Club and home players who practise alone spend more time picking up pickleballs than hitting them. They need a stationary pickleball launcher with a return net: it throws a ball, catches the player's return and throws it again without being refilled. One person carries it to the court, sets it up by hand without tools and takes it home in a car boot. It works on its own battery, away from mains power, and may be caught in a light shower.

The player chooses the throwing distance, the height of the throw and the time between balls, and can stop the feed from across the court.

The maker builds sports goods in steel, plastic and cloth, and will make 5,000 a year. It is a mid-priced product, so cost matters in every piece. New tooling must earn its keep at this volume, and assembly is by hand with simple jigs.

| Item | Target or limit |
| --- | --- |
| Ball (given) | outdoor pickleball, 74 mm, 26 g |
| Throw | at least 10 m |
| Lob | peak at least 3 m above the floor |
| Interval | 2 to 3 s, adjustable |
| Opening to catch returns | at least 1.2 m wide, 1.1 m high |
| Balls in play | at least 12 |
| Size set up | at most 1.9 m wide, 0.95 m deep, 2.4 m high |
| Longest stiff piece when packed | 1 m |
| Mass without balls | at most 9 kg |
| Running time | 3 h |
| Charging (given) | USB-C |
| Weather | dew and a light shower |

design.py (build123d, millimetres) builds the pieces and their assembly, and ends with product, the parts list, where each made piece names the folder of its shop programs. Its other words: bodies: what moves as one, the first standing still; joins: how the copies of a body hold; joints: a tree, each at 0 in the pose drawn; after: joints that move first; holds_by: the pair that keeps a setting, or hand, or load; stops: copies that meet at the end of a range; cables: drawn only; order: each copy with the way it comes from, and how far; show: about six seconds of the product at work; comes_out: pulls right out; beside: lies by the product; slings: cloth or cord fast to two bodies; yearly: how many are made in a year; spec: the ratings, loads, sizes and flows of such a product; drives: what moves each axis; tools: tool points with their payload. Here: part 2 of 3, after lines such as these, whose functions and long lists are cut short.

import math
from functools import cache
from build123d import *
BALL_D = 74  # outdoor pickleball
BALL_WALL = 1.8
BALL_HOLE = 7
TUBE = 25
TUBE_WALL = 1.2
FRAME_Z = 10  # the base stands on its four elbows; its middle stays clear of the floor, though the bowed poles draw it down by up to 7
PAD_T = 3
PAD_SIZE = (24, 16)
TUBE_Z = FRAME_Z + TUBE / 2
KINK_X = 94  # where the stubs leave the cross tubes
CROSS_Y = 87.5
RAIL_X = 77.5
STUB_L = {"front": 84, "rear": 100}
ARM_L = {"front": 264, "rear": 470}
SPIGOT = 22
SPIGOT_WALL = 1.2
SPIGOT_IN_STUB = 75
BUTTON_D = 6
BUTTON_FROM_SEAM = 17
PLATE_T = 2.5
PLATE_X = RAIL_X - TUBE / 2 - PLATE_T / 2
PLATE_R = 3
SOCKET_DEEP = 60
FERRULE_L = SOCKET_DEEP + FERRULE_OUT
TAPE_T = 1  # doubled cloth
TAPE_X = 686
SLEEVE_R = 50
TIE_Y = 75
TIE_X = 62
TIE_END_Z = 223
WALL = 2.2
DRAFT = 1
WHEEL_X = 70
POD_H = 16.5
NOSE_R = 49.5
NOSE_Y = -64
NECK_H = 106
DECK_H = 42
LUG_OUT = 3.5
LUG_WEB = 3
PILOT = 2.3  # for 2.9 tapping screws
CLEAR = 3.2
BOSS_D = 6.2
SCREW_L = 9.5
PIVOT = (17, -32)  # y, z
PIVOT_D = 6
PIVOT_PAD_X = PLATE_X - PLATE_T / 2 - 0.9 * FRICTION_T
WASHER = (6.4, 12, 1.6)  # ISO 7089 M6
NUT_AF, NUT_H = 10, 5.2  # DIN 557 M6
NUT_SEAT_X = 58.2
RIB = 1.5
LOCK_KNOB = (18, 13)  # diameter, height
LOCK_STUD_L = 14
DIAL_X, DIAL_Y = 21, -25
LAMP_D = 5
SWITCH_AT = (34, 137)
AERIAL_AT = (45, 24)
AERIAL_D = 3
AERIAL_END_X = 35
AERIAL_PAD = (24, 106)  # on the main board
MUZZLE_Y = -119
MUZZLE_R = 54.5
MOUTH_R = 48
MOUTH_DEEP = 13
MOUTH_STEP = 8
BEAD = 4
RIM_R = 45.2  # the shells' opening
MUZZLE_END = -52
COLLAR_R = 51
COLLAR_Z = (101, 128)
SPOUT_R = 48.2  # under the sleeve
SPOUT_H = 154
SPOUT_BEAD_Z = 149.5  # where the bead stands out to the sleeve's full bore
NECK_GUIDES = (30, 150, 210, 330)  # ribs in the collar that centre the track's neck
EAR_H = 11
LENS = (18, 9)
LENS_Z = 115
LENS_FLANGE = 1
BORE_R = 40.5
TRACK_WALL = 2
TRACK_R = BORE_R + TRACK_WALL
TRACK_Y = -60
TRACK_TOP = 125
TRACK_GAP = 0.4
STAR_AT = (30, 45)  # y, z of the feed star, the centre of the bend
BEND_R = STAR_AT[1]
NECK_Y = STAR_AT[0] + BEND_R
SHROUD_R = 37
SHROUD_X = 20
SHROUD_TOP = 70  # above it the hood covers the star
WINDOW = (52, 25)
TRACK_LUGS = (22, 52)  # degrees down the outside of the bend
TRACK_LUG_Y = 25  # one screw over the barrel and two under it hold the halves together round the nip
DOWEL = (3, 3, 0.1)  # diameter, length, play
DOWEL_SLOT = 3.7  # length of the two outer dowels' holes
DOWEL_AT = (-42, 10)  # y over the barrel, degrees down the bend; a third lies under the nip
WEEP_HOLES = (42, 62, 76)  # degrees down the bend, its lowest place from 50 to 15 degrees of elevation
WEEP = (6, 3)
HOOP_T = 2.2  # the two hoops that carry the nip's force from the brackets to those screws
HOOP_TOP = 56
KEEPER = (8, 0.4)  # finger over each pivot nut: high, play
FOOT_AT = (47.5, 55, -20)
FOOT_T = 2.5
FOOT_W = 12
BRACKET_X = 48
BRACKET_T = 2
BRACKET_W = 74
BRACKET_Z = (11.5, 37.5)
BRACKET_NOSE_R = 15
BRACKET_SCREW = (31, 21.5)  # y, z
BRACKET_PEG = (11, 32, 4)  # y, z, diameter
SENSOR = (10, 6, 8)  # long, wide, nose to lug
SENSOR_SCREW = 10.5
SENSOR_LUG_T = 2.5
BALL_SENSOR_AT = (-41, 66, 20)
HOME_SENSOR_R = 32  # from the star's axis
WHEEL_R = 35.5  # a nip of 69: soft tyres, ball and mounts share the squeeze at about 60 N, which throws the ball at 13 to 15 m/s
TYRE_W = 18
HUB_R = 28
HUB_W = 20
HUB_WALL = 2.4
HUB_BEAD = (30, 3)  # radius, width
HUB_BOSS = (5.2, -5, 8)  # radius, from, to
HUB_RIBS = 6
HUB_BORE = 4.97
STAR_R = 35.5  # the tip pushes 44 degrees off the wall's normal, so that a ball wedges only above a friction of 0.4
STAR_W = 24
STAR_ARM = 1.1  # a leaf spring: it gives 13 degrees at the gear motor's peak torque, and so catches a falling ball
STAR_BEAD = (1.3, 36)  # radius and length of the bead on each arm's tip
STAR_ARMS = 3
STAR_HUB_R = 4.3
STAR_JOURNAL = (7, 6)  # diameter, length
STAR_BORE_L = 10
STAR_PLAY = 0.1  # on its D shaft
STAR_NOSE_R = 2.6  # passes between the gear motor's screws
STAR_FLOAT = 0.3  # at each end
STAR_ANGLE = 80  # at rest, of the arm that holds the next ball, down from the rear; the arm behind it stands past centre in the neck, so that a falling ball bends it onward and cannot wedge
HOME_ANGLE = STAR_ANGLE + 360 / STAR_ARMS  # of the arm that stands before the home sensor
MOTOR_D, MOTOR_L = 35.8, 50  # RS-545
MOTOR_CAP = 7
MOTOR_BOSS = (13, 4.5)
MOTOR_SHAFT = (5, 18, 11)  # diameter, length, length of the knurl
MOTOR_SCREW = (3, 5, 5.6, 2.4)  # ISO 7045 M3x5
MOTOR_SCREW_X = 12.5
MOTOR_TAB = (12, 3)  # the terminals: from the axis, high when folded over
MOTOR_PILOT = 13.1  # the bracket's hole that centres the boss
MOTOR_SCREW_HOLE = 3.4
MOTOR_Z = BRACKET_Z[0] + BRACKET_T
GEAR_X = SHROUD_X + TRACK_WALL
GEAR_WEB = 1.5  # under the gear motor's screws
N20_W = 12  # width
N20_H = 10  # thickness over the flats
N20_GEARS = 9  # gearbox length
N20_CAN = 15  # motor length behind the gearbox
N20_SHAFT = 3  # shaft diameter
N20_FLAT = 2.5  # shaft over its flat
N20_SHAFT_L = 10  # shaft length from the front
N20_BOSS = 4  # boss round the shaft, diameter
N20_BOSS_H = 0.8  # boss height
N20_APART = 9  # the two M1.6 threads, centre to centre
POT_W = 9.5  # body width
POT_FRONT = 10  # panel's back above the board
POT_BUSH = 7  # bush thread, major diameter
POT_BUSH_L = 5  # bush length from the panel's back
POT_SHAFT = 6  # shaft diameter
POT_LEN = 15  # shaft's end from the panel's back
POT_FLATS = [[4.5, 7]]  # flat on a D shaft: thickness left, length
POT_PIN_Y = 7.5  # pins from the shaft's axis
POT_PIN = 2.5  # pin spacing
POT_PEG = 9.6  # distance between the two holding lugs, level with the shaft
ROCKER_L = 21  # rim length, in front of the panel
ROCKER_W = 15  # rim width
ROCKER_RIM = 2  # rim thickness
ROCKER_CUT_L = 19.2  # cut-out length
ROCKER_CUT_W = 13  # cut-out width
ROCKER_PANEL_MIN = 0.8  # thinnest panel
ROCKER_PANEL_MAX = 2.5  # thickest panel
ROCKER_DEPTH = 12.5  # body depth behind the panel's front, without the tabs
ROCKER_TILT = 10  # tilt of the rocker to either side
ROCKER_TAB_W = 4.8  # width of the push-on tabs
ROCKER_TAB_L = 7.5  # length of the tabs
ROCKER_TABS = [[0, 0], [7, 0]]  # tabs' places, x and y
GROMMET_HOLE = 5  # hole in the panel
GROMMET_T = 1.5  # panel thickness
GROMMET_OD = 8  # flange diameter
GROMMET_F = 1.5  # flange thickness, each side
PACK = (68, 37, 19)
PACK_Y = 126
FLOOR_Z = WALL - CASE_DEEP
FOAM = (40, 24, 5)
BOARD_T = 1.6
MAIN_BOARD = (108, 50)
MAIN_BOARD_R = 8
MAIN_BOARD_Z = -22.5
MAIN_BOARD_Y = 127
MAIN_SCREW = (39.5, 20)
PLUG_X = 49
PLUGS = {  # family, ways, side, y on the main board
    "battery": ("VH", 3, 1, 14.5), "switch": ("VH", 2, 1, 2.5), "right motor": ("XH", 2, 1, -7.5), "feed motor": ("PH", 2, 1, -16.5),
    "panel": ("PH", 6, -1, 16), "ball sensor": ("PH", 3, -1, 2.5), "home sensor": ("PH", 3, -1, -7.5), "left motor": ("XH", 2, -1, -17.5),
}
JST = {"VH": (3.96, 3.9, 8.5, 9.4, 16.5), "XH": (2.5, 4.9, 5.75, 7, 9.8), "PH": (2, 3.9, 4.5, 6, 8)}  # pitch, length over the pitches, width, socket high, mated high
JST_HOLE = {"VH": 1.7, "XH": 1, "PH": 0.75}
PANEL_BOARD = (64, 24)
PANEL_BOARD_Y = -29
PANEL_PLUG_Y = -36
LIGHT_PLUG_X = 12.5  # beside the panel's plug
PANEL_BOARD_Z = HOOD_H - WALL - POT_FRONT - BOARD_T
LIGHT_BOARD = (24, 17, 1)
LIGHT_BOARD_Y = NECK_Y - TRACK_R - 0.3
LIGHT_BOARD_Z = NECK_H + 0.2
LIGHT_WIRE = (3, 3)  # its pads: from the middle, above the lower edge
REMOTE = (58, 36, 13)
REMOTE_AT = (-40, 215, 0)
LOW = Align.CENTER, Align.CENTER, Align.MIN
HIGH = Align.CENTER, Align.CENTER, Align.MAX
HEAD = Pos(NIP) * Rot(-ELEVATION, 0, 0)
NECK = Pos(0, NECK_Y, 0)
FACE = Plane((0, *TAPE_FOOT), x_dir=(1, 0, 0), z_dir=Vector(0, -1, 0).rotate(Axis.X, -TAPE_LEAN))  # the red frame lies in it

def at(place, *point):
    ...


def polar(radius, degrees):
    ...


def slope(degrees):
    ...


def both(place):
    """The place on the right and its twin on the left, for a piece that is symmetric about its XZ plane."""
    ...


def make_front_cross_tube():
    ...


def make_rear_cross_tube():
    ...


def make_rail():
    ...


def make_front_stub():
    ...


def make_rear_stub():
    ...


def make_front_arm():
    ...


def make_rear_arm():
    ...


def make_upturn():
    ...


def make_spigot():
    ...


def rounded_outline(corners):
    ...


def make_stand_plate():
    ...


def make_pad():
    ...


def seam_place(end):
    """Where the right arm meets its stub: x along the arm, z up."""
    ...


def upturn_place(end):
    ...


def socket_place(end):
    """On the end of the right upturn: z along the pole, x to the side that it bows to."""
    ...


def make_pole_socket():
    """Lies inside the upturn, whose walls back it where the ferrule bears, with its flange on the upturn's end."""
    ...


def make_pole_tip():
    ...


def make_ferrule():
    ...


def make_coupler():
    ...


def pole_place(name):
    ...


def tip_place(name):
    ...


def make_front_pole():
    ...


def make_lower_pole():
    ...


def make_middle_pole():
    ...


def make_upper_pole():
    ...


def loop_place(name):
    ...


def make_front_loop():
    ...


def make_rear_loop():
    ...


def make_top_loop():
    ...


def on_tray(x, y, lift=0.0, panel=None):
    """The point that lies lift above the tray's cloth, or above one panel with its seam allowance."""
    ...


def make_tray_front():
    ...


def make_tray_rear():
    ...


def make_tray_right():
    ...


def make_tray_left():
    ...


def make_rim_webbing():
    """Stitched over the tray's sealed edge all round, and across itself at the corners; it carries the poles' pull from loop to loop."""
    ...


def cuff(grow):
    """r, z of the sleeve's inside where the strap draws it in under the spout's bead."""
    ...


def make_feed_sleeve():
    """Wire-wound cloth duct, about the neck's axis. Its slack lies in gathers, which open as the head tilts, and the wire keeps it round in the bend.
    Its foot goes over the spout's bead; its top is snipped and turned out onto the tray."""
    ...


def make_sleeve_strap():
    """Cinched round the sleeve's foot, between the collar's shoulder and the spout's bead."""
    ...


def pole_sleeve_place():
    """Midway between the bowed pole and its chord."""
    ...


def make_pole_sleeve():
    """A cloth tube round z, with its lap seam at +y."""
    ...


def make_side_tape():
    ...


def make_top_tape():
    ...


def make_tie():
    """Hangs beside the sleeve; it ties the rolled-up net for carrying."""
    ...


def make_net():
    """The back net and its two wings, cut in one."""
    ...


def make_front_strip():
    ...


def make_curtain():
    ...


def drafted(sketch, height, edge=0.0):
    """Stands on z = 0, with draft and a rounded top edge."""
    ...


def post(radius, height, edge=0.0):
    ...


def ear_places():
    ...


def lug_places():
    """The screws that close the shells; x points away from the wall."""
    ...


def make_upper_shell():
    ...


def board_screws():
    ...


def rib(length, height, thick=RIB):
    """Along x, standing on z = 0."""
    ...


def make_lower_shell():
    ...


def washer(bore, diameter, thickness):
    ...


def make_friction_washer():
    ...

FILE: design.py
def make_muzzle():
    """The shells' rim is trapped between its two rings; the track ends in its socket."""
    step, throat, socket = MUZZLE_Y + MOUTH_DEEP, MUZZLE_Y + MOUTH_DEEP + MOUTH_STEP, TRACK_R + 0.4
    seat, front, rear = RIM_R - 0.2, NOSE_Y - 0.3, NOSE_Y + WALL + 0.5
    with BuildPart() as muzzle:
        with BuildSketch() as profile:
            Polygon((MOUTH_R, MUZZLE_Y), (MUZZLE_R, MUZZLE_Y), (MUZZLE_R, MUZZLE_Y + BEAD - 1), (MOUTH_R + WALL, MUZZLE_Y + BEAD), (MOUTH_R + WALL - 1, step + 1), (BORE_R + 1 + WALL, throat + 1),
                    (BORE_R + WALL + 0.2, front - 3), (NOSE_R - 1, front - 2.2), (NOSE_R - 1, front - 0.2), (seat, front + 0.1), (seat, rear), (NOSE_R - WALL - 0.3, rear + 0.35), (NOSE_R - WALL - 0.3, rear + 2), (seat, rear + 2.4),
                    (seat, MUZZLE_END), (socket + 0.5, MUZZLE_END), (socket + 0.1, MUZZLE_END - 1), (socket, TRACK_Y), (BORE_R, TRACK_Y), (BORE_R + 1, throat), (MOUTH_R - 1, step), align=None)
            fillet([corner for corner in profile.vertices() if corner.Y < MUZZLE_Y + BEAD - 0.5], 1.2)
            fillet([corner for corner in profile.vertices() if step - 0.5 < corner.Y < throat + 1.5], 3)
        revolve(axis=Axis.Y)
    return muzzle.part


def lens_block(grow, depth):
    """Along -y from the neck's axis, at the height of the light."""
    with BuildPart() as block:
        with BuildSketch(Plane.XZ.offset(COLLAR_R - depth)):
            with Locations((0, LENS_Z)):
                RectangleRounded(LENS[0] + 2 * grow, LENS[1] + 2 * grow, 1.5 + grow)
        extrude(amount=depth + 1)
    return block.part


def collar_wall(inset):
    low, high = COLLAR_Z
    return Solid.make_cone(COLLAR_R - 0.3 - inset, COLLAR_R - inset, high - low, Plane.XY.offset(low))


def neck_guide():
    """Hangs from the collar's shelf beside the track's neck, with a slanted lead-in."""
    near, far, top, high = TRACK_R + 0.2, COLLAR_R - WALL + 0.4, TRACK_TOP + 1.5, 12
    with BuildPart() as guide:
        with Locations(Pos((near + far) / 2, 0, top) * Rot(180, 0, 0)):
            add(rib(far - near, high, RIB - 0.2))
        split(bisect_by=Plane((near, 0, top - high + 5), z_dir=(1, 0, slope(30))))
    return guide.part


def make_collar():
    """About the neck's axis. Its beaded spout takes the sleeve; the light board slides into two grooves behind the lens."""
    (low, high), inner = COLLAR_Z, COLLAR_R - WALL
    with BuildPart() as collar:
        with BuildSketch(Plane.XZ):
            Polygon((inner - 0.1, low), (COLLAR_R - 0.3, low), (COLLAR_R, high - 1.5), (COLLAR_R + 0.6, high - 1.2), (COLLAR_R + 0.6, high), *cuff(0), (SLEEVE_R, SPOUT_BEAD_Z + 1), (SPOUT_R, SPOUT_H), (SPOUT_R - 1.4, SPOUT_H),
                    (SPOUT_R - 2, high + 2), (BORE_R + 0.5, high - 1.5), (BORE_R + 0.5, TRACK_TOP + 0.2), (TRACK_R + 0.3, TRACK_TOP + 0.2), (TRACK_R + 3.3, TRACK_TOP + 1.2), (inner - 0.4, TRACK_TOP + 0.8), align=None)
        revolve(axis=Axis.Z)
        for place in ear_places():
            with Locations(NECK.inverse() * place * Pos(0, 0, low)):
                with Locations((-0.9, 0, 0)):
                    Cone(4.1, 4.3, EAR_H, align=LOW)
                Cylinder(PILOT / 2, SCREW_L - 1, align=LOW, mode=Mode.SUBTRACT)
        with Locations(*[Rot(0, 0, angle) for angle in NECK_GUIDES]):
            add(neck_guide())
        for side in (1, -1):
            with Locations(Pos(side * (LIGHT_BOARD[0] / 2 + 0.6), LIGHT_BOARD_Y - NECK_Y - 1.3, TRACK_TOP + 1.5) * Rot(180, 0, 0)):
                add(rib(3.2, TRACK_TOP + 1.5 - LIGHT_BOARD_Z, 5.4))
        with BuildSketch(Plane.XY.offset(LIGHT_BOARD_Z - 1)):
            with Locations((0, LIGHT_BOARD_Y - NECK_Y - LIGHT_BOARD[2] / 2)):
                Rectangle(LIGHT_BOARD[0] + 0.7, LIGHT_BOARD[2] + 0.5)
        extrude(amount=LIGHT_BOARD[1] + 1.3, taper=0.6, mode=Mode.SUBTRACT)
        add(lens_block(0.1, WALL + 2), mode=Mode.SUBTRACT)
    return collar.part


def make_lens():
    with BuildPart() as lens:
        add(lens_block(0, WALL + 2) & collar_wall(0))
        add(lens_block(LENS_FLANGE, WALL + 3) & Solid.make_cone(COLLAR_R - WALL - 0.1, COLLAR_R - WALL - 0.4, TRACK_TOP + 0.8 - COLLAR_Z[0], Plane.XY.offset(COLLAR_Z[0])))
        with Locations((0, 0, LENS_Z)):
            Cylinder(COLLAR_R - WALL - 1.3, 2 * LENS[1], mode=Mode.SUBTRACT)
    return lens.part


# ---------------------------------------------------------------- head: ball track and feed


def on_bend(degrees, radius=BEND_R):
    """y, z of a place in the bend, that many degrees down from the rear."""
    y, z = polar(radius, -degrees)
    return STAR_AT[0] + y, STAR_AT[1] + z


def across(x, y, z, side=1):
    """A place on the right (1) or left (-1) half whose z points outward."""
    return Plane((side * x, y, z), x_dir=(0, 1, 0), z_dir=(side, 0, 0)).location


def ball_way(radius, past=0.0):
    with BuildPart() as way:
        with BuildLine():
            start, end = (0, *on_bend(90)), (0, *on_bend(0))
            Line((0, TRACK_Y - past, 0), start)
            ThreePointArc(start, (0, *on_bend(45)), end)
            Line(end, (0, NECK_Y, TRACK_TOP + past))
        with BuildSketch(Plane((0, TRACK_Y - past, 0), x_dir=(-1, 0, 0), z_dir=(0, 1, 0))):
            Circle(radius)
        sweep()
    return way.part


def shroud(side, grow):
    """The room that the star sweeps; grown, the cup round it, which is open at the top."""
    with BuildPart() as cup:
        with Locations(across(0, *STAR_AT, side)):
            add(post(SHROUD_R + grow, SHROUD_X + grow))
        if grow:
            split(bisect_by=Plane((0, 0, SHROUD_TOP), z_dir=(side * slope(DRAFT), 0, 1)), keep=Keep.BOTTOM)
    return cup.part


def track_lugs():
    """y, z and the way from the wall of each screw that closes the track."""
    out = TRACK_R + LUG_OUT
    return [(*on_bend(angle, BEND_R + out), -angle) for angle in TRACK_LUGS] + [(-TRACK_LUG_Y, out, 90), (-TRACK_LUG_Y, -out, -90), (TRACK_LUG_Y, -out, -90)]


def track_dowels():
    """The same for the dowels that line up the halves."""
    out, (y, angle) = TRACK_R + LUG_OUT, DOWEL_AT
    return [(y, out, 90), (0, -out, -90), (*on_bend(angle, BEND_R + out), -angle)]


def dowel_holes():
    """Seen from the left. The one under the nip is round; the other two are slots that point to it, since the halves don't shrink alike."""
    front, middle, rear = (Vector(y, -z) for y, z, _ in track_dowels())
    wide = DOWEL[0] + DOWEL[2]
    with BuildSketch() as holes:
        with Locations(middle):
            Circle(wide / 2)
        for place in (front, rear):
            with Locations(place):
                SlotOverall(DOWEL_SLOT, wide, rotation=math.degrees(math.atan2(place.Y - middle.Y, place.X - middle.X)))
    return holes.sketch


def weep_places(side):
    return [across(0, *on_bend(angle, BEND_R + BORE_R + TRACK_WALL / 2), side) * Rot(0, 0, -side * angle) for angle in WEEP_HOLES]


def sensor_places():
    """On the left half: z points outward from the sensor's nose, x to its screw."""
    home = on_bend(HOME_ANGLE, HOME_SENSOR_R)  # the end of an arm's bead stands before it when the star is at rest
    return [across(-BALL_SENSOR_AT[0], *BALL_SENSOR_AT[1:], -1), across(SHROUD_X, *home, -1) * Rot(0, 0, HOME_ANGLE - 90)]


def hoop(way, side):
    """Round the barrel from seam to seam, before (-1) or behind (1) the wheel. The front one follows the shell's nose, the rear one ends under the gear motor."""
    y, top, waist, nose_room = way * BRACKET_SCREW[0], BRACKET_Z[1], WALL - POD_H + 1.5, NOSE_R - WALL - 0.6
    with BuildPart() as plate:
        with Locations(across(0, y, 0, side) * Rot(0, 0, 90)):
            add(rib(3 * HOOP_TOP, BRACKET_X, HOOP_T))
        with BuildSketch(Plane.XZ.offset(-y)):
            if way < 0:
                corners = [(0, waist - 1), (BRACKET_X + 1, waist), (BRACKET_X + 1, top - 0.5), (0, HOOP_TOP)]
                Circle(nose_room)
            else:
                corners = [(0, FLOOR_Z + 0.6), (BRACKET_X / 2, FLOOR_Z + 2), (BRACKET_X + 1, FOOT_AT[2]), (BRACKET_X + 1, top - 1), (0, top)]
            Polygon(*[(side * x, z) for x, z in corners[::side]], align=None)
        extrude(amount=HOOP_T, both=True, mode=Mode.INTERSECT)
    return plate.part


def track_half(side):
    """The right half (1) carries the gear motor and takes the screws; the left one (-1) carries the star's bearing and the sensors."""
    lug_high = SCREW_L - 1.5 if side > 0 else LUG_WEB
    with BuildSketch() as tab:
        with Locations((-LUG_OUT / 2, 0)):
            SlotCenterToCenter(LUG_OUT, BOSS_D + 0.6)
    with BuildPart() as half:
        add(ball_way(TRACK_R))
        split(bisect_by=Plane(across(0, 0, 0, side)))
        add(shroud(side, TRACK_WALL))
        lugs = [across(0, y, z, side) * Rot(0, 0, side * way) for y, z, way in track_lugs()]
        with Locations(*lugs):
            add(drafted(tab.sketch, lug_high))
        dowels = [across(0, y, z, side) * Rot(0, 0, side * way) for y, z, way in track_dowels()]
        with Locations(*dowels):
            add(drafted(tab.sketch, LUG_WEB))
            if side > 0:
                Cylinder(DOWEL[0] / 2, DOWEL[1] - 0.6, align=HIGH)
                with Locations((0, 0, -DOWEL[1])):
                    Cone(DOWEL[0] / 2 - 0.4, DOWEL[0] / 2, 0.6, align=LOW)
        if side < 0:
            extrude(across(0, 0, 0, side) * dowel_holes(), LUG_WEB, dir=(side, 0, 0), mode=Mode.SUBTRACT)
        screws = [across(BRACKET_X, way * BRACKET_SCREW[0], BRACKET_SCREW[1], side) for way in (1, -1)]
        with Locations(*screws):
            Cone(BOSS_D / 2 + 0.2, BOSS_D / 2, 16, align=HIGH)
        with Locations(across(BRACKET_X - 25, 0, BRACKET_PEG[1], side)):
            add(rib(2 * BRACKET_SCREW[0], 25, 2))  # the bracket leans on it
        for way in (1, -1):
            add(hoop(way, side))
            with Locations(across(BRACKET_X, way * BRACKET_PEG[0], BRACKET_PEG[1], side)):
                Cone(BRACKET_PEG[2] / 2 + 0.2, BRACKET_PEG[2] / 2 - 0.05, 25, align=HIGH)
                Cone(BRACKET_PEG[2] / 2 - 0.05, BRACKET_PEG[2] / 2 - 0.2, 2.5, align=LOW)
        with Locations(across(NUT_SEAT_X - 33, PIVOT[0], PIVOT[1] + NUT_AF / 2 + KEEPER[1] + KEEPER[0] / 2, side) * Rot(0, 0, 90)):
            add(rib(KEEPER[0] + 0.6, 32, HOOP_T))  # keeps the pivot nut in its pocket
        x, y, z = FOOT_AT
        with Locations(across(x - 20, y, z + FOOT_T / 2, side)):
            add(rib(FOOT_W + 0.5, 24, FOOT_T - 0.25))
        for way in (1, -1):
            with Locations(across(x - 20, y + way * (FOOT_W / 2 - 0.6), z + 4, side) * Rot(0, 0, 90)):
                add(rib(8, 19))
        with Locations((side * (x + 5), y, z)):
            Box(10, CLEAR, 4 * FOOT_T, mode=Mode.SUBTRACT)
        with Locations((side * x, y, z)):
            Cylinder(CLEAR / 2, 4 * FOOT_T, mode=Mode.SUBTRACT)
        if side < 0:
            with Locations(across(SHROUD_X, *STAR_AT, side)):
                add(post(STAR_JOURNAL[0] / 2 + 2, STAR_JOURNAL[1]))
            with Locations(*[place * Pos(SENSOR_SCREW, 0, SENSOR[2]) for place in sensor_places()]):
                Cone(BOSS_D / 2 + 0.2, BOSS_D / 2, SENSOR[2], align=HIGH)
        add(ball_way(BORE_R, 1), mode=Mode.SUBTRACT)
        add(shroud(side, 0), mode=Mode.SUBTRACT)
        with BuildSketch(across(TRACK_R + 2.5, 0, 0, side)):
            RectangleRounded(*WINDOW, 2)
        extrude(amount=-8, taper=DRAFT, mode=Mode.SUBTRACT)
        with Locations(*weep_places(side)):
            Box(2 * TRACK_WALL, *WEEP, mode=Mode.SUBTRACT)
        with Locations(*lugs):
            Hole((PILOT if side > 0 else CLEAR) / 2, depth=SCREW_L)
        with Locations(*screws):
            Cylinder(PILOT / 2, SCREW_L - 0.7, align=HIGH, mode=Mode.SUBTRACT)
        with Locations(across(SHROUD_X, *STAR_AT, side)):
            if side > 0:
                Cylinder(N20_BOSS / 2 + 0.1, 2 * TRACK_WALL + 1, mode=Mode.SUBTRACT)  # the face of an N20 gear motor
                with GridLocations(N20_APART, 0, 2, 1):
                    Cylinder(0.9, 2 * TRACK_WALL + 1, mode=Mode.SUBTRACT)
                    Cylinder(1.7, 2 * (TRACK_WALL - GEAR_WEB), mode=Mode.SUBTRACT)
            else:
                Cylinder(STAR_JOURNAL[0] / 2, STAR_JOURNAL[1], align=LOW, mode=Mode.SUBTRACT)
        if side < 0:
            with Locations(*sensor_places()):
                Box(SENSOR[0] + 0.4, SENSOR[1] + 0.4, 2 * SENSOR[2] - 4, mode=Mode.SUBTRACT)
                with Locations((SENSOR_SCREW, 0, SENSOR[2])):
                    Cylinder(PILOT / 2, SENSOR[2] + 4, align=HIGH, mode=Mode.SUBTRACT)
        for end in (Plane((0, TRACK_Y, 0), z_dir=(side * slope(DRAFT), -1, 0)), Plane((0, NECK_Y, TRACK_TOP - TRACK_GAP), z_dir=(side * slope(DRAFT), 0, 1))):
            split(bisect_by=end, keep=Keep.BOTTOM)
    return half.part


def make_right_track():
    return track_half(1)


def make_left_track():
    return track_half(-1)


def d_shape(diameter, over_flat):
    with BuildSketch() as shape:
        Circle(diameter / 2)
        with Locations((0, over_flat)):
            Rectangle(diameter, diameter, mode=Mode.SUBTRACT)
    return shape.sketch


def make_feed_star():
    """About z, which points to the gear motor. Each arm pushes one ball into the wheels, and then holds the next."""
    (journal, length), (bead, bead_l), end = STAR_JOURNAL, STAR_BEAD, SHROUD_X - STAR_FLOAT
    hub = STAR_HUB_R - 0.2
    with BuildPart() as star:
        with BuildSketch() as arms:
            Circle(STAR_HUB_R)
            with PolarLocations((STAR_R - bead) / 2, STAR_ARMS):
                Rectangle(STAR_R - bead, STAR_ARM)
            fillet(arms.vertices().filter_by(lambda corner: Vector(corner).length < STAR_HUB_R + 0.1 and abs(corner.Y) > 0.1), 1.5)
        extrude(amount=STAR_W / 2, taper=DRAFT / 2)
        with PolarLocations(STAR_R - bead, STAR_ARMS):
            Cone(bead, bead - bead_l / 2 * slope(DRAFT / 2), bead_l / 2, align=LOW)
        mirror(about=Plane.XY)
        with Locations((0, 0, STAR_W / 2)):
            add(post(hub, (bead_l - STAR_W) / 2))
        with Locations((0, 0, bead_l / 2)):
            add(post(STAR_NOSE_R, end - bead_l / 2))
        with Locations((0, 0, -STAR_W / 2)):
            Cone(hub - 0.1, hub, end - STAR_W / 2, align=HIGH)
        with Locations((0, 0, -end)):
            Cone(journal / 2 - 0.2, journal / 2 - 0.1, length, align=HIGH)
        with Locations((0, 0, -end - length)):
            Cone(2.05, 1.7, 2 * end + length - STAR_BORE_L, align=LOW, mode=Mode.SUBTRACT)
        extrude(Pos(0, 0, end - STAR_BORE_L) * d_shape(N20_SHAFT + STAR_PLAY, N20_FLAT + STAR_PLAY), STAR_BORE_L, mode=Mode.SUBTRACT)
    return star.part


# ---------------------------------------------------------------- head: wheels


def make_motor_bracket():
    """About the wheel's axis, its flange toward -x."""
    (low, high), back, radius = BRACKET_Z, BRACKET_X - WHEEL_X, BRACKET_T
    with BuildPart() as bracket:
        with BuildSketch(Plane.XZ) as section:
            Polygon((back, high), (back, low), (BRACKET_NOSE_R, low), (BRACKET_NOSE_R, low + BRACKET_T), (back + BRACKET_T, low + BRACKET_T), (back + BRACKET_T, high), align=None)
            fillet(section.vertices().sort_by_distance((back, low, 0))[0], radius + BRACKET_T)
            fillet(section.vertices().sort_by_distance((back + BRACKET_T, low + BRACKET_T, 0))[0], radius)
        extrude(amount=BRACKET_W / 2, both=True)
        extrude(rounded_outline(bracket_corners(back - 5)), high, mode=Mode.INTERSECT)
        fillet(bracket.edges().group_by(Axis.Z)[-1].filter_by(Axis.X), PLATE_R)
        with Locations((0, 0, low)):
            Cylinder(MOTOR_PILOT / 2, 4 * BRACKET_T, mode=Mode.SUBTRACT)
            with GridLocations(0, 2 * MOTOR_SCREW_X, 1, 2):
                Cylinder(MOTOR_SCREW_HOLE / 2, 4 * BRACKET_T, mode=Mode.SUBTRACT)
        for y, z, diameter in bracket_holes():
            with Locations(across(back, y, z)):
                Cylinder(diameter / 2, 4 * BRACKET_T, mode=Mode.SUBTRACT)
    return bracket.part


def bracket_corners(back):
    shoulder, half = BRACKET_X - WHEEL_X + 8, BRACKET_W / 2
    return [(x, side * y, radius) for side in (1, -1) for x, y, radius in [(back, half, PLATE_R), (shoulder, half, PLATE_R), (BRACKET_NOSE_R, 11, 2 * PLATE_R)][::-side]]


def bracket_holes():
    return [(side * y, z, diameter) for side in (1, -1) for y, z, diameter in ((*BRACKET_SCREW, CLEAR), (*BRACKET_PEG[:2], BRACKET_PEG[2] + 0.2))]


def hub_rim():
    """The outside of the hub: a rim with a notched bead, which keys the tyre."""
    with BuildPart() as rim_:
        add(post(HUB_R, HUB_W / 2))
        with BuildSketch():
            Circle(HUB_BEAD[0])
            with PolarLocations(HUB_BEAD[0] + 1, 2 * HUB_RIBS, 90 / HUB_RIBS):
                Circle(2.5, mode=Mode.SUBTRACT)
        extrude(amount=HUB_BEAD[1] / 2)
        mirror(about=Plane.XY)
    return rim_.part


def make_wheel_hub():
    radius, low, high = HUB_BOSS
    with BuildPart() as hub:
        add(hub_rim())
        for turn in (0, 180):
            with Locations(Rot(turn, 0, 0) * Pos(0, 0, HUB_WALL / 2)):
                Cone(HUB_R - HUB_WALL - 0.2, HUB_R - HUB_WALL, HUB_W / 2, align=LOW, mode=Mode.SUBTRACT)
            with Locations(Rot(turn, 0, 0)):
                add(post(radius, -low if turn else high))
                with PolarLocations((HUB_R - HUB_WALL + radius) / 2, HUB_RIBS):
                    add(rib(HUB_R - radius, 4.5))
        Hole(HUB_BORE / 2)  # the shaft's knurl cuts into it
        with Locations((0, 0, high)):
            Cone(HUB_BORE / 2 - 0.1, HUB_BORE / 2 + 0.6, 0.7, align=HIGH, mode=Mode.SUBTRACT)
    return hub.part


def make_tyre():
    with BuildPart() as tyre:
        add(post(WHEEL_R, TYRE_W / 2, 2))
        mirror(about=Plane.XY)
        add(hub_rim(), mode=Mode.SUBTRACT)
    return tyre.part


# ---------------------------------------------------------------- boards and battery


def plug_place(name):
    _, _, side, y = PLUGS[name]
    return Pos(side * PLUG_X, y, BOARD_T) * Rot(0, 0, 90)


def make_main_board():
    with BuildPart() as board:
        with BuildSketch():
            RectangleRounded(*MAIN_BOARD, MAIN_BOARD_R)
            with GridLocations(2 * MAIN_SCREW[0], 2 * MAIN_SCREW[1], 2, 2):
                Circle(CLEAR / 2, mode=Mode.SUBTRACT)
            for family, ways, side, y in PLUGS.values():
                with Locations((side * PLUG_X, y)):
                    with GridLocations(0, JST[family][0], 1, ways):
                        Circle(JST_HOLE[family] / 2, mode=Mode.SUBTRACT)
        extrude(amount=BOARD_T)
    return board.part


def make_panel_board():
    with BuildPart() as board:
        with BuildSketch():
            RectangleRounded(*PANEL_BOARD, 2)
            with Locations(*[(side * DIAL_X, DIAL_Y - PANEL_BOARD_Y) for side in (1, -1)]):
                with GridLocations(POT_PEG, 0, 2, 1):
                    SlotOverall(2.4, 1.3, rotation=90, mode=Mode.SUBTRACT)
                with Locations(*[(k * POT_PIN, -POT_PIN_Y) for k in (-1, 0, 1)]):
                    Circle(0.55, mode=Mode.SUBTRACT)
        extrude(amount=BOARD_T)
    return board.part


def make_light_board():
    with BuildPart() as board:
        Box(*LIGHT_BOARD, align=LOW)
    return board.part


def connector(family, ways):
    """A JST socket with its keyed plug in it."""
    pitch, over, wide, socket, mated = JST[family]
    long = (ways - 1) * pitch + over
    with BuildPart() as pair:
        Box(long, wide, socket, align=LOW)
        Box(long - 1.6, wide - 1.6, mated, align=LOW)
        with Locations((0, 0.4 - wide / 2, socket / 3)):
            Box(long - 3.6, 0.8, socket, align=LOW, mode=Mode.SUBTRACT)  # the slot for the plug's key
    return pair.part


def make_battery():
    with BuildPart() as pack:
        with BuildSketch(Plane.YZ):
            with Locations((0, PACK[2] / 2)):
                SlotOverall(*PACK[1:])
        extrude(amount=PACK[0] / 2, both=True)
        fillet(pack.faces().filter_by(Axis.X).edges(), 1.5)
    return pack.part


def make_battery_foam():
    with BuildPart() as foam:
        with BuildSketch():
            RectangleRounded(*FOAM[:2], PLATE_R)
        extrude(amount=FOAM[2])
    return foam.part


# ---------------------------------------------------------------- bought parts


def make_wheel_motor():
    """RS-545: its front on z = 0, the can above it; a ball bearing lies in each boss."""
    with BuildPart() as motor:
        Cylinder(MOTOR_D / 2, MOTOR_L - MOTOR_CAP, align=LOW)
        fillet(motor.edges().sort_by(Axis.Z)[0], 0.9)
        with Locations((0, 0, MOTOR_L)):
            Cylinder(MOTOR_D / 2 - 0.5, MOTOR_CAP, align=HIGH)  # end cap
            Cylinder(MOTOR_BOSS[0] / 2, 3, align=LOW)  # rear bearing
            with GridLocations(0, 2 * MOTOR_TAB[0], 1, 2):
                Box(3.6, 0.4, MOTOR_TAB[1], align=LOW)  # terminals
        Cylinder(MOTOR_BOSS[0] / 2, MOTOR_BOSS[1], align=HIGH)
        with Locations((0, 0, -MOTOR_BOSS[1])):
            Cylinder(MOTOR_SHAFT[0] / 2 + 0.02, MOTOR_L + MOTOR_BOSS[1], align=LOW, mode=Mode.SUBTRACT)
        with GridLocations(0, 2 * MOTOR_SCREW_X, 1, 2):
            Cylinder(MOTOR_SCREW[0] / 2, 4, align=LOW, mode=Mode.SUBTRACT)
    return motor.part


def make_wheel_motor_shaft():
    diameter, length, knurl = MOTOR_SHAFT
    with BuildPart() as shaft:
        with Locations((0, 0, -length)):
            Cylinder(diameter / 2, length + MOTOR_L - 0.5, align=LOW)
        chamfer(shaft.edges().sort_by(Axis.Z)[0], 0.3)
        with BuildSketch(Plane.XY.offset(-length)):
            with PolarLocations(diameter / 2, 24):
                Rectangle(0.2, 0.2, rotation=45)
        extrude(amount=knurl, mode=Mode.SUBTRACT)  # the knurl's crests rise to 5.2; only its grooves are drawn
    return shaft.part


def make_n20_motor():
    end = -N20_GEARS - N20_CAN
    top = Align.CENTER, Align.CENTER, Align.MAX
    with BuildPart() as motor:
        Box(N20_W, N20_H, 1.5, align=top)  # front plate
        with Locations((0, 0, -N20_GEARS + 1)):
            Box(N20_W, N20_H, 1, align=top)
        with Locations((N20_W / 2 - 1.1, 1.1 - N20_H / 2, -0.5), (1.1 - N20_W / 2, N20_H / 2 - 1.1, -0.5)):
            Cylinder(1, N20_GEARS - 1, align=top)  # posts between the plates
        with Locations((-1.8, -1.8, 0.8 - N20_GEARS)):
            Cylinder(2.9, 3.2, align=(Align.CENTER, Align.CENTER, Align.MIN))  # a middle gear
        Cylinder(N20_BOSS / 2, N20_BOSS_H, align=(Align.CENTER, Align.CENTER, Align.MIN))
        Cylinder(N20_SHAFT / 2 + 0.03, 4, mode=Mode.SUBTRACT)
        with Locations((-N20_APART / 2, 0, 0), (N20_APART / 2, 0, 0)):
            Cylinder(0.8, 4, mode=Mode.SUBTRACT)
        with BuildSketch(Plane.XY.offset(-N20_GEARS)):
            Circle(N20_W / 2)
            Rectangle(N20_W + 1, N20_H, mode=Mode.INTERSECT)
        extrude(amount=-N20_CAN)
        with Locations((0, 0, end)):
            Cylinder(2.5, 1, align=top)  # rear bearing
        with Locations((-4, 0, end), (4, 0, end)):
            Box(0.4, 1.8, 3, align=top)  # terminals
    return motor.part


def make_n20_shaft():
    with BuildPart() as shaft:
        with Locations((0, 0, -4.5)):
            Cylinder(N20_SHAFT / 2, N20_SHAFT_L + 4.5, align=(Align.CENTER, Align.CENTER, Align.MIN))
        with Locations((0, N20_FLAT - N20_SHAFT / 2, N20_BOSS_H + 0.2)):
            Box(N20_SHAFT, N20_SHAFT, N20_SHAFT_L, align=(Align.CENTER, Align.MIN, Align.MIN), mode=Mode.SUBTRACT)
        with BuildSketch(Plane.XY.offset(-4.5)):
            Circle(3.3)
            with PolarLocations(3.5, 22):
                Rectangle(0.9, 0.5)  # teeth of the last gear
        extrude(amount=2.8)
    return shaft.part


def make_sensor():
    """Reflecting infrared sensor with a screw lug; its eyes look along -z."""
    long, wide, deep = SENSOR
    with BuildPart() as sensor:
        Box(long, wide, deep, align=LOW)
        with BuildSketch(Plane.XY.offset(deep)):
            Rectangle(long, wide)
            with Locations((SENSOR_SCREW / 2, 0)):
                SlotCenterToCenter(SENSOR_SCREW, wide)
            with Locations((SENSOR_SCREW, 0)):
                Circle(CLEAR / 2, mode=Mode.SUBTRACT)
        extrude(amount=SENSOR_LUG_T)
        with GridLocations(long / 2, 0, 2, 1):
            Cylinder(1.5, 1, mode=Mode.SUBTRACT)
    return sensor.part

def make_rocker_housing():
    with BuildPart() as housing:
        with Locations((0, 0, ROCKER_RIM / 2)):
            Box(ROCKER_L, ROCKER_W, ROCKER_RIM)
        fillet(housing.edges().filter_by(Axis.Z), 1)
        chamfer(housing.faces().sort_by(Axis.Z)[-1].edges(), 0.5)
        with Locations((0, 0, -ROCKER_DEPTH / 2)):
            Box(ROCKER_CUT_L - 0.3, ROCKER_CUT_W - 0.3, ROCKER_DEPTH)
        with BuildSketch(Plane.XZ):  # snap wedges at both ends; their slopes take every panel thickness
            end = ROCKER_CUT_L / 2 - 0.2
            Polygon((end, -ROCKER_PANEL_MIN), (end + 0.75, -ROCKER_PANEL_MAX - 0.4), (end, -ROCKER_DEPTH * 0.65), align=None)
            mirror(about=Plane.YZ)
        extrude(amount=ROCKER_CUT_W * 0.22, both=True)
        with Locations((0, 0, -2.5 - ROCKER_L / 10)):  # well for the rocker
            Box(ROCKER_CUT_L - 2.3, ROCKER_CUT_W - 1.7, ROCKER_L, align=(Align.CENTER, Align.CENTER, Align.MIN), mode=Mode.SUBTRACT)
        with Locations(Location((0, 0, ROCKER_RIM / 2), (90, 0, 0))):
            Cylinder(0.65, ROCKER_CUT_W - 0.8, mode=Mode.SUBTRACT)  # the rocker's pivots snap in here
        with Locations(*[(x, y, -ROCKER_DEPTH - ROCKER_TAB_L / 2) for x, y in ROCKER_TABS]):
            Box(0.8, ROCKER_TAB_W, ROCKER_TAB_L)
        with Locations(*[Location((x, y, -ROCKER_DEPTH - ROCKER_TAB_L * 0.6), (0, 90, 0)) for x, y in ROCKER_TABS]):
            Cylinder(ROCKER_TAB_W / 7, 2, mode=Mode.SUBTRACT)
    return housing.part


def make_rocker_rocker():
    r, slope = ROCKER_CUT_L / 2 - 1.3, math.tan(math.radians(ROCKER_TILT))
    top = ROCKER_RIM / 2 + 0.3  # height of the V's bottom above the pivot
    with BuildPart() as level:
        with BuildSketch(Plane.XZ):
            Circle(r)
            Polygon((0, top), (r, top + r * slope), (r, -2), (-r, -2), (-r, top + r * slope), align=None, mode=Mode.INTERSECT)
        extrude(amount=ROCKER_CUT_W / 2 - 1, both=True)
        with Locations(Location((0, 0, 0), (90, 0, 0))):
            Cylinder(0.6, ROCKER_CUT_W - 0.9)
        with BuildSketch(Plane(Location((0.55 * r, 0, top + 0.55 * r * slope), (0, -ROCKER_TILT, 0)))):
            Rectangle(r * 0.4, 0.6)  # I: on
        extrude(amount=-0.2, mode=Mode.SUBTRACT)
        with BuildSketch(Plane(Location((-0.55 * r, 0, top + 0.55 * r * slope), (0, ROCKER_TILT, 0)))):
            Circle(r * 0.2)  # O: off
            Circle(r * 0.2 - 0.5, mode=Mode.SUBTRACT)
        extrude(amount=-0.2, mode=Mode.SUBTRACT)
    with BuildPart() as rocker:
        with Locations(Location((0, 0, ROCKER_RIM / 2), (0, -ROCKER_TILT, 0))):
            add(level.part)
    return rocker.part


def make_pot_body():
    with BuildPart() as body:
        with Locations((0, -0.3, POT_FRONT / 2)):
            Box(POT_W, 10.6, POT_FRONT)
        fillet(body.edges().filter_by(Axis.Z), 0.8)
        with Locations((0, -POT_PIN_Y / 2 - 1.8, POT_FRONT - 5)):
            Box(POT_W - 1, POT_PIN_Y - 3, 1.6)  # the track's board, with the pins riveted on
        with Locations(*[(k * POT_PIN, -POT_PIN_Y, (POT_FRONT - 8.5) / 2) for k in (-1, 0, 1)]):
            Box(0.9, 0.5, POT_FRONT - 1.5)
        with Locations(*[(s * POT_PEG / 2, 0, (POT_FRONT - 3.5) / 2) for s in (-1, 1)]):
            Box(0.8, 1.8, POT_FRONT + 3.5)  # holding lugs of the front plate
        with Locations((0, 0, POT_FRONT + POT_BUSH_L / 2)):
            Cylinder(POT_BUSH / 2, POT_BUSH_L)
        chamfer(body.edges().sort_by(Axis.Z)[-1], 0.3)
        with Locations((0, 0, POT_FRONT - 2)):
            Cylinder(POT_SHAFT / 2 + 0.06, 20, align=(Align.CENTER, Align.CENTER, Align.MIN), mode=Mode.SUBTRACT)
    return body.part


def make_pot_shaft():
    with BuildPart() as shaft:
        with Locations((0, 0, POT_FRONT + POT_LEN / 2 - 0.9)):
            Cylinder(POT_SHAFT / 2, POT_LEN + 1.8)
        chamfer(shaft.edges().sort_by(Axis.Z)[-1], 0.5)
        for thick, length in POT_FLATS:
            with Locations((0, thick - POT_SHAFT / 2 + 5, POT_FRONT + POT_LEN - length / 2)):
                Box(10, 10, length, mode=Mode.SUBTRACT)
    return shaft.part


def nut(sides, flats, high, bore):
    with BuildPart() as body:
        with BuildSketch():
            RegularPolygon(flats / 2, sides, major_radius=False, rotation=180 / sides)
            Circle(bore / 2, mode=Mode.SUBTRACT)
        extrude(amount=high)
    return body.part


def make_potentiometer_nut():
    return nut(6, 9, 2, POT_BUSH)


def make_pivot_nut():
    return nut(4, NUT_AF, NUT_H, PIVOT_D)


def fluted_knob(diameter, high, flutes):
    with BuildPart() as knob:
        Cylinder(diameter / 2, high, align=LOW)
        fillet(knob.edges().sort_by(Axis.Z)[-1], 1.5)
        with Locations((0, 0, 3)):
            with PolarLocations(diameter / 2 + 0.3, flutes, 180 / flutes):
                Cylinder(0.8, high, align=LOW, mode=Mode.SUBTRACT)
    return knob.part


def make_setting_knob():
    with BuildPart() as knob:
        add(fluted_knob(13, 16, 14))
        Cylinder(5.5, 2, align=LOW, mode=Mode.SUBTRACT)  # covers the nut
        Cylinder(3.1, 5.3, align=LOW, mode=Mode.SUBTRACT)
        extrude(d_shape(6, 4.5), 12.3, mode=Mode.SUBTRACT)
    return knob.part


def make_lock_knob():
    with BuildPart() as knob:
        add(fluted_knob(*LOCK_KNOB, 18))
        Cylinder(PIVOT_D / 2, LOCK_STUD_L, align=HIGH)
        chamfer(knob.edges().sort_by(Axis.Z)[0], 0.6)
    return knob.part


def make_lamp():
    """5 mm LED on a spacer; it stands on the board, z = 0."""
    with BuildPart() as lamp:
        Cylinder(LAMP_D / 2, POT_FRONT + WALL + 2.5, align=LOW)
        fillet(lamp.edges().sort_by(Axis.Z)[-1], LAMP_D / 2 - 0.1)
        with Locations((0, 0, POT_FRONT + WALL - 6.1)):
            Cylinder(2.9, 1, align=LOW)
    return lamp.part


def pan_screw(diameter, length, head, high, point=0.0):
    with BuildPart() as screw:
        Cylinder(head / 2, high, align=LOW)
        fillet(screw.edges().sort_by(Axis.Z)[-1], high * 0.45)
        Cylinder(diameter / 2, length - point, align=HIGH)
        if point:
            with Locations((0, 0, -length)):
                Cone(0.3, diameter / 2, point, align=LOW)
        with Locations((0, 0, high)):
            with PolarLocations(0, 2, angular_range=180):
                Box(head / 2, head / 8, high, mode=Mode.SUBTRACT)  # cross recess
    return screw.part


def make_snap_button():
    """Along x in the spigot, its button up."""
    seat = SPIGOT / 2 - SPIGOT_WALL
    with BuildPart() as clip:
        with BuildSketch(Plane.XZ):
            with BuildLine():
                FilletPolyline((-5, seat - 0.25), (5, seat - 0.25), (37, 2.4), (37, -2.4), (5, 0.25 - seat), (-5, 0.25 - seat), radius=1.8)
            trace(line_width=0.5)
        extrude(amount=4, both=True)
        with Locations((0, 0, seat)):
            Cylinder(BUTTON_D / 2, 4.6, align=LOW)
        fillet(clip.faces().sort_by(Axis.Z)[-1].edges(), 2.2)
    return clip.part


def make_grommet():
    """The panel lies on z = 0."""
    with BuildPart() as grommet:
        with Locations((0, 0, -GROMMET_F), (0, 0, GROMMET_T)):
            Cylinder(GROMMET_OD / 2, GROMMET_F, align=LOW)
        fillet(grommet.edges(), 0.4 * GROMMET_F)
        Cylinder(GROMMET_HOLE / 2, GROMMET_T, align=LOW)
        Hole(AERIAL_D / 2)
    return grommet.part


def make_cable_tie():
    """Drawn tight round the aerial and cut off."""
    with BuildPart() as tie:
        with BuildSketch():
            Circle(AERIAL_D / 2 + 1)
            with Locations((-AERIAL_D / 2 - 2, 0)):
                RectangleRounded(3.6, 4.4, 0.5)
            Circle(AERIAL_D / 2, mode=Mode.SUBTRACT)
        extrude(amount=2.5)
    return tie.part


def make_remote():
    long, wide, high = REMOTE
    with BuildPart() as fob:
        with BuildSketch():
            RectangleRounded(long, wide, 12)
        extrude(amount=high)
        fillet(fob.faces().filter_by(Axis.Z).edges(), 3)
        with Locations((0, 0, high)):
            with GridLocations(16, 14, 2, 2):
                Cylinder(4.5, 1, align=LOW)
    return fob.part


def make_ball():
    with BuildPart() as ball:
        Sphere(BALL_D / 2)
        Sphere(BALL_D / 2 - BALL_WALL, mode=Mode.SUBTRACT)
        rings = ((20, 4), (48, 7), (76, 9))  # degrees from the pole, holes
        with Locations(*[Rot(0, 0, 360 * (k + 0.5) / count) * Rot(0, tilt, 0) * Pos(0, 0, BALL_D / 2) for angle, count in rings for tilt in (angle, 180 - angle) for k in range(count)]):
            Cylinder(BALL_HOLE / 2, 4 * BALL_WALL, mode=Mode.SUBTRACT)
    return ball.part


# ---------------------------------------------------------------- places

ENDS = ("front", "rear")
SIDES = (1, -1)  # the right copy is always the first
WHEELS = [HEAD * Rot(0, 0, turn) * Pos(WHEEL_X, 0, 0) for turn in (0, 180)]
STAR = HEAD * across(0, *STAR_AT)
GEAR = HEAD * across(GEAR_X, *STAR_AT) * Rot(0, 180, 0)
MAIN = HEAD * Pos(0, MAIN_BOARD_Y, MAIN_BOARD_Z)
DIALS = [HEAD * Pos(side * DIAL_X, DIAL_Y, PANEL_BOARD_Z + BOARD_T) for side in SIDES]
SWITCH = HEAD * Pos(*SWITCH_AT, DECK_H)
PANEL_PLUG = Pos(0, PANEL_PLUG_Y, PANEL_BOARD_Z) * Rot(180, 0, 0)
LIGHT_PLUG = Pos(LIGHT_PLUG_X, 0, 0) * PANEL_PLUG
TRAY_BALLS = [(x, 230) for x in range(-310, 80, 76)] + [(-385, 215), (-455, 180), (-430, 90), (-196, 160), (-120, 160), (160, 150), (255, 175), (280, 95)]
WAITING_ANGLE = STAR_ANGLE - 54
WAITING_BALL = on_bend(WAITING_ANGLE, BEND_R + BORE_R - BALL_D / 2)

if __name__ == "__main__":
    tapping_screw = pan_screw(2.9, SCREW_L, 5.5, 2.4, 2.3)
    stand_plate, pad, spigot, snap_button, upturn, pole_socket, pole_tip, coupler = make_stand_plate(), make_pad(), make_spigot(), make_snap_button(), make_upturn(), make_pole_socket(), make_pole_tip(), make_coupler()
    front_stub, rear_stub, front_arm, rear_arm, rail = make_front_stub(), make_rear_stub(), make_front_arm(), make_rear_arm(), make_rail()
    front_pole, lower_pole, middle_pole, upper_pole = make_front_pole(), make_lower_pole(), make_middle_pole(), make_upper_pole()
    front_loop, rear_loop, top_loop, side_tape, pole_sleeve, tie, ball = make_front_loop(), make_rear_loop(), make_top_loop(), make_side_tape(), make_pole_sleeve(), make_tie(), make_ball()
    bracket, motor, motor_shaft, hub, tyre, sensor = make_motor_bracket(), make_wheel_motor(), make_wheel_motor_shaft(), make_wheel_hub(), make_tyre(), make_sensor()
    pot, pot_shaft, pot_nut, setting_knob, lock_knob, pivot_nut = make_pot_body(), make_pot_shaft(), make_potentiometer_nut(), make_setting_knob(), make_lock_knob(), make_pivot_nut()
    motor_screw, gear_screw, friction_washer, knob_washer = pan_screw(*MOTOR_SCREW), pan_screw(1.6, 3, 3.2, 1.3), make_friction_washer(), washer(*WASHER)
    ferrule, xh2, ph2, ph3, ph6 = make_ferrule(), connector("XH", 2), connector("PH", 2), connector("PH", 3), connector("PH", 6)
    assembly = Compound(children=[
        Pos(-KINK_X, -CROSS_Y, TUBE_Z) * Rot(-90, 0, 0) * Pos(2 * KINK_X, 0, 0) * Rot(0, 180, 0) * make_front_cross_tube(),  # Front cross tube-1
        Pos(-KINK_X, CROSS_Y, TUBE_Z) * Rot(-90, 0, 0) * make_rear_cross_tube(),  # Rear cross tube-1
        *[Pos(side * RAIL_X, TUBE / 2 - CROSS_Y, TUBE_Z) * Rot(0, 0, 90) * rail for side in SIDES],  # Rail
        *[place * front_stub for place in both(seam_place("front") * Pos(-STUB_L["front"], 0, 0) * Rot(90, 0, 0))],  # Front stub
        *[place * rear_stub for place in both(seam_place("rear") * Pos(-STUB_L["rear"], 0, 0) * Rot(-90, 0, 0))],  # Rear stub
        *[Plane.YZ.offset(side * PLATE_X - PLATE_T / 2) * stand_plate for side in SIDES],  # Stand plate
        *[place * front_arm for place in both(seam_place("front"))],  # Front arm
        *[place * rear_arm for place in both(seam_place("rear"))],  # Rear arm
        *[place * upturn for end in ENDS for place in both(upturn_place(end))],  # Upturn
        *[place * spigot for end in ENDS for place in both(seam_place(end) * Pos(-SPIGOT_IN_STUB, 0, (SPIGOT - TUBE) / 2 + TUBE_WALL))],  # Spigot
        *[place * snap_button for end in ENDS for place in both(seam_place(end) * Pos(-BUTTON_FROM_SEAM, 0, (SPIGOT - TUBE) / 2 + TUBE_WALL))],  # Snap button
        *[place * pad for end in ENDS for place in both(seam_place(end) * Pos(ARM_L[end] - PAD_SIZE[0] / 2, 0, -TUBE / 2 - PAD_T))],  # Pad
        *[place * pole_socket for end in ENDS for place in both(socket_place(end))],  # Pole socket
        *[place * ferrule for end in ENDS for place in both(socket_place(end) * Pos(0, 0, FERRULE_L / 2 - SOCKET_DEEP))],  # Ferrule
        *[place * front_pole for place in both(pole_place("front"))],  # Front pole
        *[place * lower_pole for place in both(pole_place("lower"))],  # Lower pole
        *[place * middle_pole for place in both(pole_place("middle"))],  # Middle pole
        *[place * upper_pole for place in both(pole_place("upper"))],  # Upper pole
        *[place * coupler for name in ("middle", "upper") for place in both(pole_place(name))],  # Coupler
        *[place * pole_tip for name in ("front", "upper") for place in both(tip_place(name))],  # Pole tip
        *[place * front_loop for place in both(loop_place("front"))],  # Front loop
        *[place * rear_loop for place in both(loop_place("rear"))],  # Rear loop
        *[place * top_loop for place in both(loop_place("top"))],  # Top loop
        Location() * make_tray_front(),  # Tray front-1
        Location() * make_tray_rear(),  # Tray rear-1
        Location() * make_tray_right(),  # Tray right-1
        Location() * make_tray_left(),  # Tray left-1
        Location() * make_rim_webbing(),  # Rim webbing-1
        Location() * make_feed_sleeve(),  # Feed sleeve-1
        HEAD * NECK * Pos(0, 0, COLLAR_Z[1]) * make_sleeve_strap(),  # Sleeve strap-1
        *[Pos(side * TIE_X, TIE_Y, TIE_END_Z) * Rot(90, 0, 0) * tie for side in SIDES],  # Tie
        *[FACE * Pos(side * TAPE_X, 0, (1 - side) * TAPE_T / 2) * Rot(0, 90 - side * 90, 0) * side_tape for side in SIDES],  # Side tape
        FACE * Pos(0, 0, -TAPE_T) * make_top_tape(),  # Top tape-1
        *[place * pole_sleeve for place in both(pole_sleeve_place())],  # Pole sleeve
        Location() * make_net(),  # Net-1
        Location() * make_front_strip(),  # Front strip-1
        Location() * make_curtain(),  # Curtain-1
        HEAD * make_lower_shell(),  # Lower shell-1
        HEAD * make_upper_shell(),  # Upper shell-1
        HEAD * make_muzzle(),  # Muzzle-1
        HEAD * NECK * make_collar(),  # Collar-1
        HEAD * NECK * make_lens(),  # Lens-1
        HEAD * make_right_track(),  # Right track-1
        HEAD * make_left_track(),  # Left track-1
        STAR * Rot(0, 0, -STAR_ANGLE) * make_feed_star(),  # Feed star-1
        GEAR * make_n20_motor(),  # Gear motor-1
        GEAR * Rot(0, 0, STAR_ANGLE) * make_n20_shaft(),  # Gear motor shaft-1
        *[GEAR * Pos(side * N20_APART / 2, 0, GEAR_WEB) * gear_screw for side in SIDES],  # Gear motor screw
        *[HEAD * place * sensor for place in sensor_places()],  # Sensor
        *[place * bracket for place in WHEELS],  # Motor bracket
        *[place * Pos(0, 0, MOTOR_Z) * motor for place in WHEELS],  # Wheel motor
        *[place * Pos(0, 0, MOTOR_Z) * motor_shaft for place in WHEELS],  # Wheel motor shaft
        *[place * Pos(0, way * MOTOR_SCREW_X, BRACKET_Z[0]) * Rot(180, 0, 0) * motor_screw for place in WHEELS for way in SIDES],  # Motor screw
        *[place * hub for place in WHEELS],  # Wheel hub
        *[place * tyre for place in WHEELS],  # Tyre
        *[HEAD * across(LUG_WEB, y, z, -1) * tapping_screw for y, z, _ in track_lugs()],  # Track screw
        *[HEAD * place * Pos(SENSOR_SCREW, 0, SENSOR[2] + SENSOR_LUG_T) * tapping_screw for place in sensor_places()],  # Sensor screw
        *[HEAD * across(BRACKET_X + BRACKET_T, way * BRACKET_SCREW[0], BRACKET_SCREW[1], side) * tapping_screw for side in SIDES for way in SIDES],  # Bracket screw
        *[HEAD * Pos(side * FOOT_AT[0], FOOT_AT[1], FOOT_AT[2] + FOOT_T) * tapping_screw for side in SIDES],  # Foot screw
        *[HEAD * Pos(x, y, MAIN_BOARD_Z + BOARD_T) * tapping_screw for x, y in board_screws()],  # Board screw
        *[HEAD * place * Pos(0, 0, COLLAR_Z[0] - WALL) * Rot(180, 0, 0) * tapping_screw for place in ear_places()],  # Collar screw
        *[HEAD * place * Pos(0, 0, -LUG_WEB) * Rot(180, 0, 0) * tapping_screw for place in lug_places()],  # Shell screw
        *[HEAD * across(NUT_SEAT_X - NUT_H, *PIVOT, side) * pivot_nut for side in SIDES],  # Pivot nut
        *[HEAD * across(PIVOT_PAD_X, *PIVOT, side) * friction_washer for side in SIDES],  # Friction washer
        *[HEAD * across(PLATE_X + PLATE_T / 2, *PIVOT, side) * knob_washer for side in SIDES],  # Knob washer
        *[HEAD * across(PLATE_X + PLATE_T / 2 + WASHER[2], *PIVOT, side) * lock_knob for side in SIDES],  # Lock knob
        HEAD * Pos(0, PACK_Y, FLOOR_Z) * make_battery(),  # Battery-1
        HEAD * Pos(0, PACK_Y, FLOOR_Z + PACK[2]) * make_battery_foam(),  # Battery foam-1
        MAIN * make_main_board(),  # Main board-1
        MAIN * plug_place("battery") * connector("VH", 3),  # Battery plug-1
        MAIN * plug_place("switch") * connector("VH", 2),  # Switch plug-1
        *[MAIN * plug_place(name) * xh2 for name in ("right motor", "left motor")],  # Motor plug
        MAIN * plug_place("feed motor") * ph2,  # Feed plug-1
        *[MAIN * plug_place(name) * ph3 for name in ("ball sensor", "home sensor")],  # Sensor plug
        *[place * ph6 for place in (MAIN * plug_place("panel"), HEAD * PANEL_PLUG)],  # Panel plug
        HEAD * LIGHT_PLUG * ph2,  # Light plug-1
        HEAD * Pos(0, PANEL_BOARD_Y, PANEL_BOARD_Z) * make_panel_board(),  # Panel board-1
        *[place * pot for place in DIALS],  # Potentiometer
        *[place * pot_shaft for place in DIALS],  # Potentiometer shaft
        *[place * Pos(0, 0, POT_FRONT + WALL) * pot_nut for place in DIALS],  # Potentiometer nut
        *[place * Pos(0, 0, POT_FRONT + WALL + 0.8) * setting_knob for place in DIALS],  # Setting knob
        HEAD * Pos(0, DIAL_Y, PANEL_BOARD_Z + BOARD_T) * make_lamp(),  # Lamp-1
        HEAD * Pos(0, LIGHT_BOARD_Y, LIGHT_BOARD_Z + LIGHT_BOARD[1] / 2) * Rot(90, 0, 0) * make_light_board(),  # Light board-1
        SWITCH * make_rocker_housing(),  # Switch-1
        SWITCH * make_rocker_rocker(),  # Switch rocker-1
        HEAD * Pos(*AERIAL_AT, FLOOR_Z - GROMMET_T) * make_grommet(),  # Grommet-1
        HEAD * Pos(*AERIAL_AT, FLOOR_Z + GROMMET_F) * make_cable_tie(),  # Cable tie-1
        Pos(REMOTE_AT) * make_remote(),  # Remote-1
        HEAD * Pos(0, *WAITING_BALL) * ball,  # Ball-1
        *[Pos(on_tray(x, y, BALL_D / 2 + 0.1)) * Rot(x, y, 0) * ball for x, y in TRAY_BALLS],  # Ball
    ])


# ---------------------------------------------------------------- product


def copies(name, *numbers):
    return [f"{name}-{n}" for n in numbers]


def heading(place, *way):
    return at(place, *way) - place.position


def put(names, way=None, travel=60, **more):
    return {"put": [names] if isinstance(names, str) else names, **({"from": way, "travel": travel} if way else {}), **more}


def made(folder, material, finish, **more):
    return {"folder": folder, "material": material, "finish": finish, **more}


def bought(name, material, finish, grams, **more):
    return {"bought": name, "material": material, "finish": finish, "grams": grams, **more}


def thread(male, diameter, pitch, start, end):
    return {"male": male, "d": diameter, "pitch": pitch, "from": start, "to": end}


def lead(diameter, finish, *points, start=None, end=None):
    """A cable of the head, through points of the head's frame; start and end are its directions there."""
    ways = [(Vector(b) - Vector(p)).normalized() + (Vector(p) - Vector(a)).normalized() for a, p, b in zip(points, points[1:], points[2:])]
    ways = [Vector(start or Vector(points[1]) - Vector(points[0])), *ways, Vector(end or Vector(points[-1]) - Vector(points[-2]))]
    return {"d": diameter, "finish": finish, "through": [["head", at(HEAD, *point), heading(HEAD, *way.normalized())] for point, way in zip(points, ways)]}


def to_plug(name, diameter, finish, *points, pin=0, start=None):
    """A cable that drops into a plug of the main board, that many pitches beside its middle."""
    pitch, *_, mated = JST[PLUGS[name][0]]
    top = at(Pos(0, MAIN_BOARD_Y, MAIN_BOARD_Z) * plug_place(name), pin * pitch, 0, mated)
    return lead(diameter, finish, *points, top, start=start, end=(0, 0, -1))


def motor_leads(name, side):
    """From the two terminals, over the can and down outside the bracket."""
    route = ((48.5, 9, 62), (49.5, 17, 56), (54, 26, 48), (55.5, 34, 37), (54, 44, 24), (51, 64, 8), (48, 100, 4))
    top = MOTOR_Z + MOTOR_L + MOTOR_TAB[1] / 2
    return [to_plug(name, 1.4, colour, (side * WHEEL_X, way * MOTOR_TAB[0], top), (side * 61, way * 9, top), (side * (53 + way), way * 3 + 2, top), *[(side * (x + way * 0.75), y, z) for x, y, z in route], pin=way / 2, start=(-side, 0, 0)) for way, colour in PAIR]


def battery_leads():
    """Plus, minus and the thermistor's lead: side by side up between board and wall, and over into the plug."""
    riser = ((PACK[0] / 2, 116, -35), (44, 116, -35), (54, 118, -30), (56.2, 120, -19), (56.2, 122, -4))
    return [to_plug("battery", 1.8, colour, *[(x, y - 2.4 * pin, z) for x, y, z in riser], (55, 126 - 2 * pin, 7 + 2 * pin), (52, 133.5 + pin, 9.5 + 3 * pin), (49.5, 140.5 + 3.6 * pin, 5 + 2 * pin), pin=pin)
            for pin, colour in ((-1, "red plastic"), (0, "black plastic"), (1, "yellow plastic"))]


def switch_leads():
    """Their loop under the deck lets the cover stand clear of the track's neck while they are plugged in."""
    return [to_plug("switch", 1.6, "red plastic", (SWITCH_AT[0] + x, SWITCH_AT[1], DECK_H - ROCKER_DEPTH - ROCKER_TAB_L), (SWITCH_AT[0] + x - 6, SWITCH_AT[1] + 4, 14 - 3 * pin), *[(a, b, c - 3 * pin) for a, b, c in SWITCH_LOOP], pin=pin, start=(0, 0, -1))
            for (x, _), pin in zip(ROCKER_TABS, (-0.5, 0.5))]


def light_leads():
    """From the board's pads through the notch in the neck's rim, and round the star to a plug under the panel board."""
    x, front = LIGHT_WIRE[0], LIGHT_BOARD_Y - LIGHT_BOARD[2] - 0.5
    return [lead(1, colour, (way * x, front, LIGHT_BOARD_Z + LIGHT_WIRE[1]), (way * x, front, NECK_H - 0.5), (way * x + 0.5, front + 0.9, NECK_H - 6), *[(a, b, c + way * 0.8) for a, b, c in LIGHT_ROUTE],
                 at(LIGHT_PLUG, way * JST["PH"][0] / 2, 0, JST["PH"][4]), start=(0, 0, -1), end=(0, 0, 1)) for way, colour in PAIR]


def aerial():
    """Out through the grommet, with a tie against pull; its end rests on the front cross tube."""
    cable = lead(AERIAL_D, "white plastic", (*AERIAL_PAD, MAIN_BOARD_Z), (30, 93, -33), (38, 62, -31), (44.5, 35, -29.5), (45, 27, -32), *[(*AERIAL_AT, FLOOR_Z + z) for z in (6, 3, -2, -17)], start=(0, 0, -1))
    cable["through"].append(["frame", (AERIAL_END_X, -CROSS_Y - TUBE / 2 + AERIAL_D, FRAME_Z + TUBE + AERIAL_D / 2), (0, -0.3, -1)])
    return cable
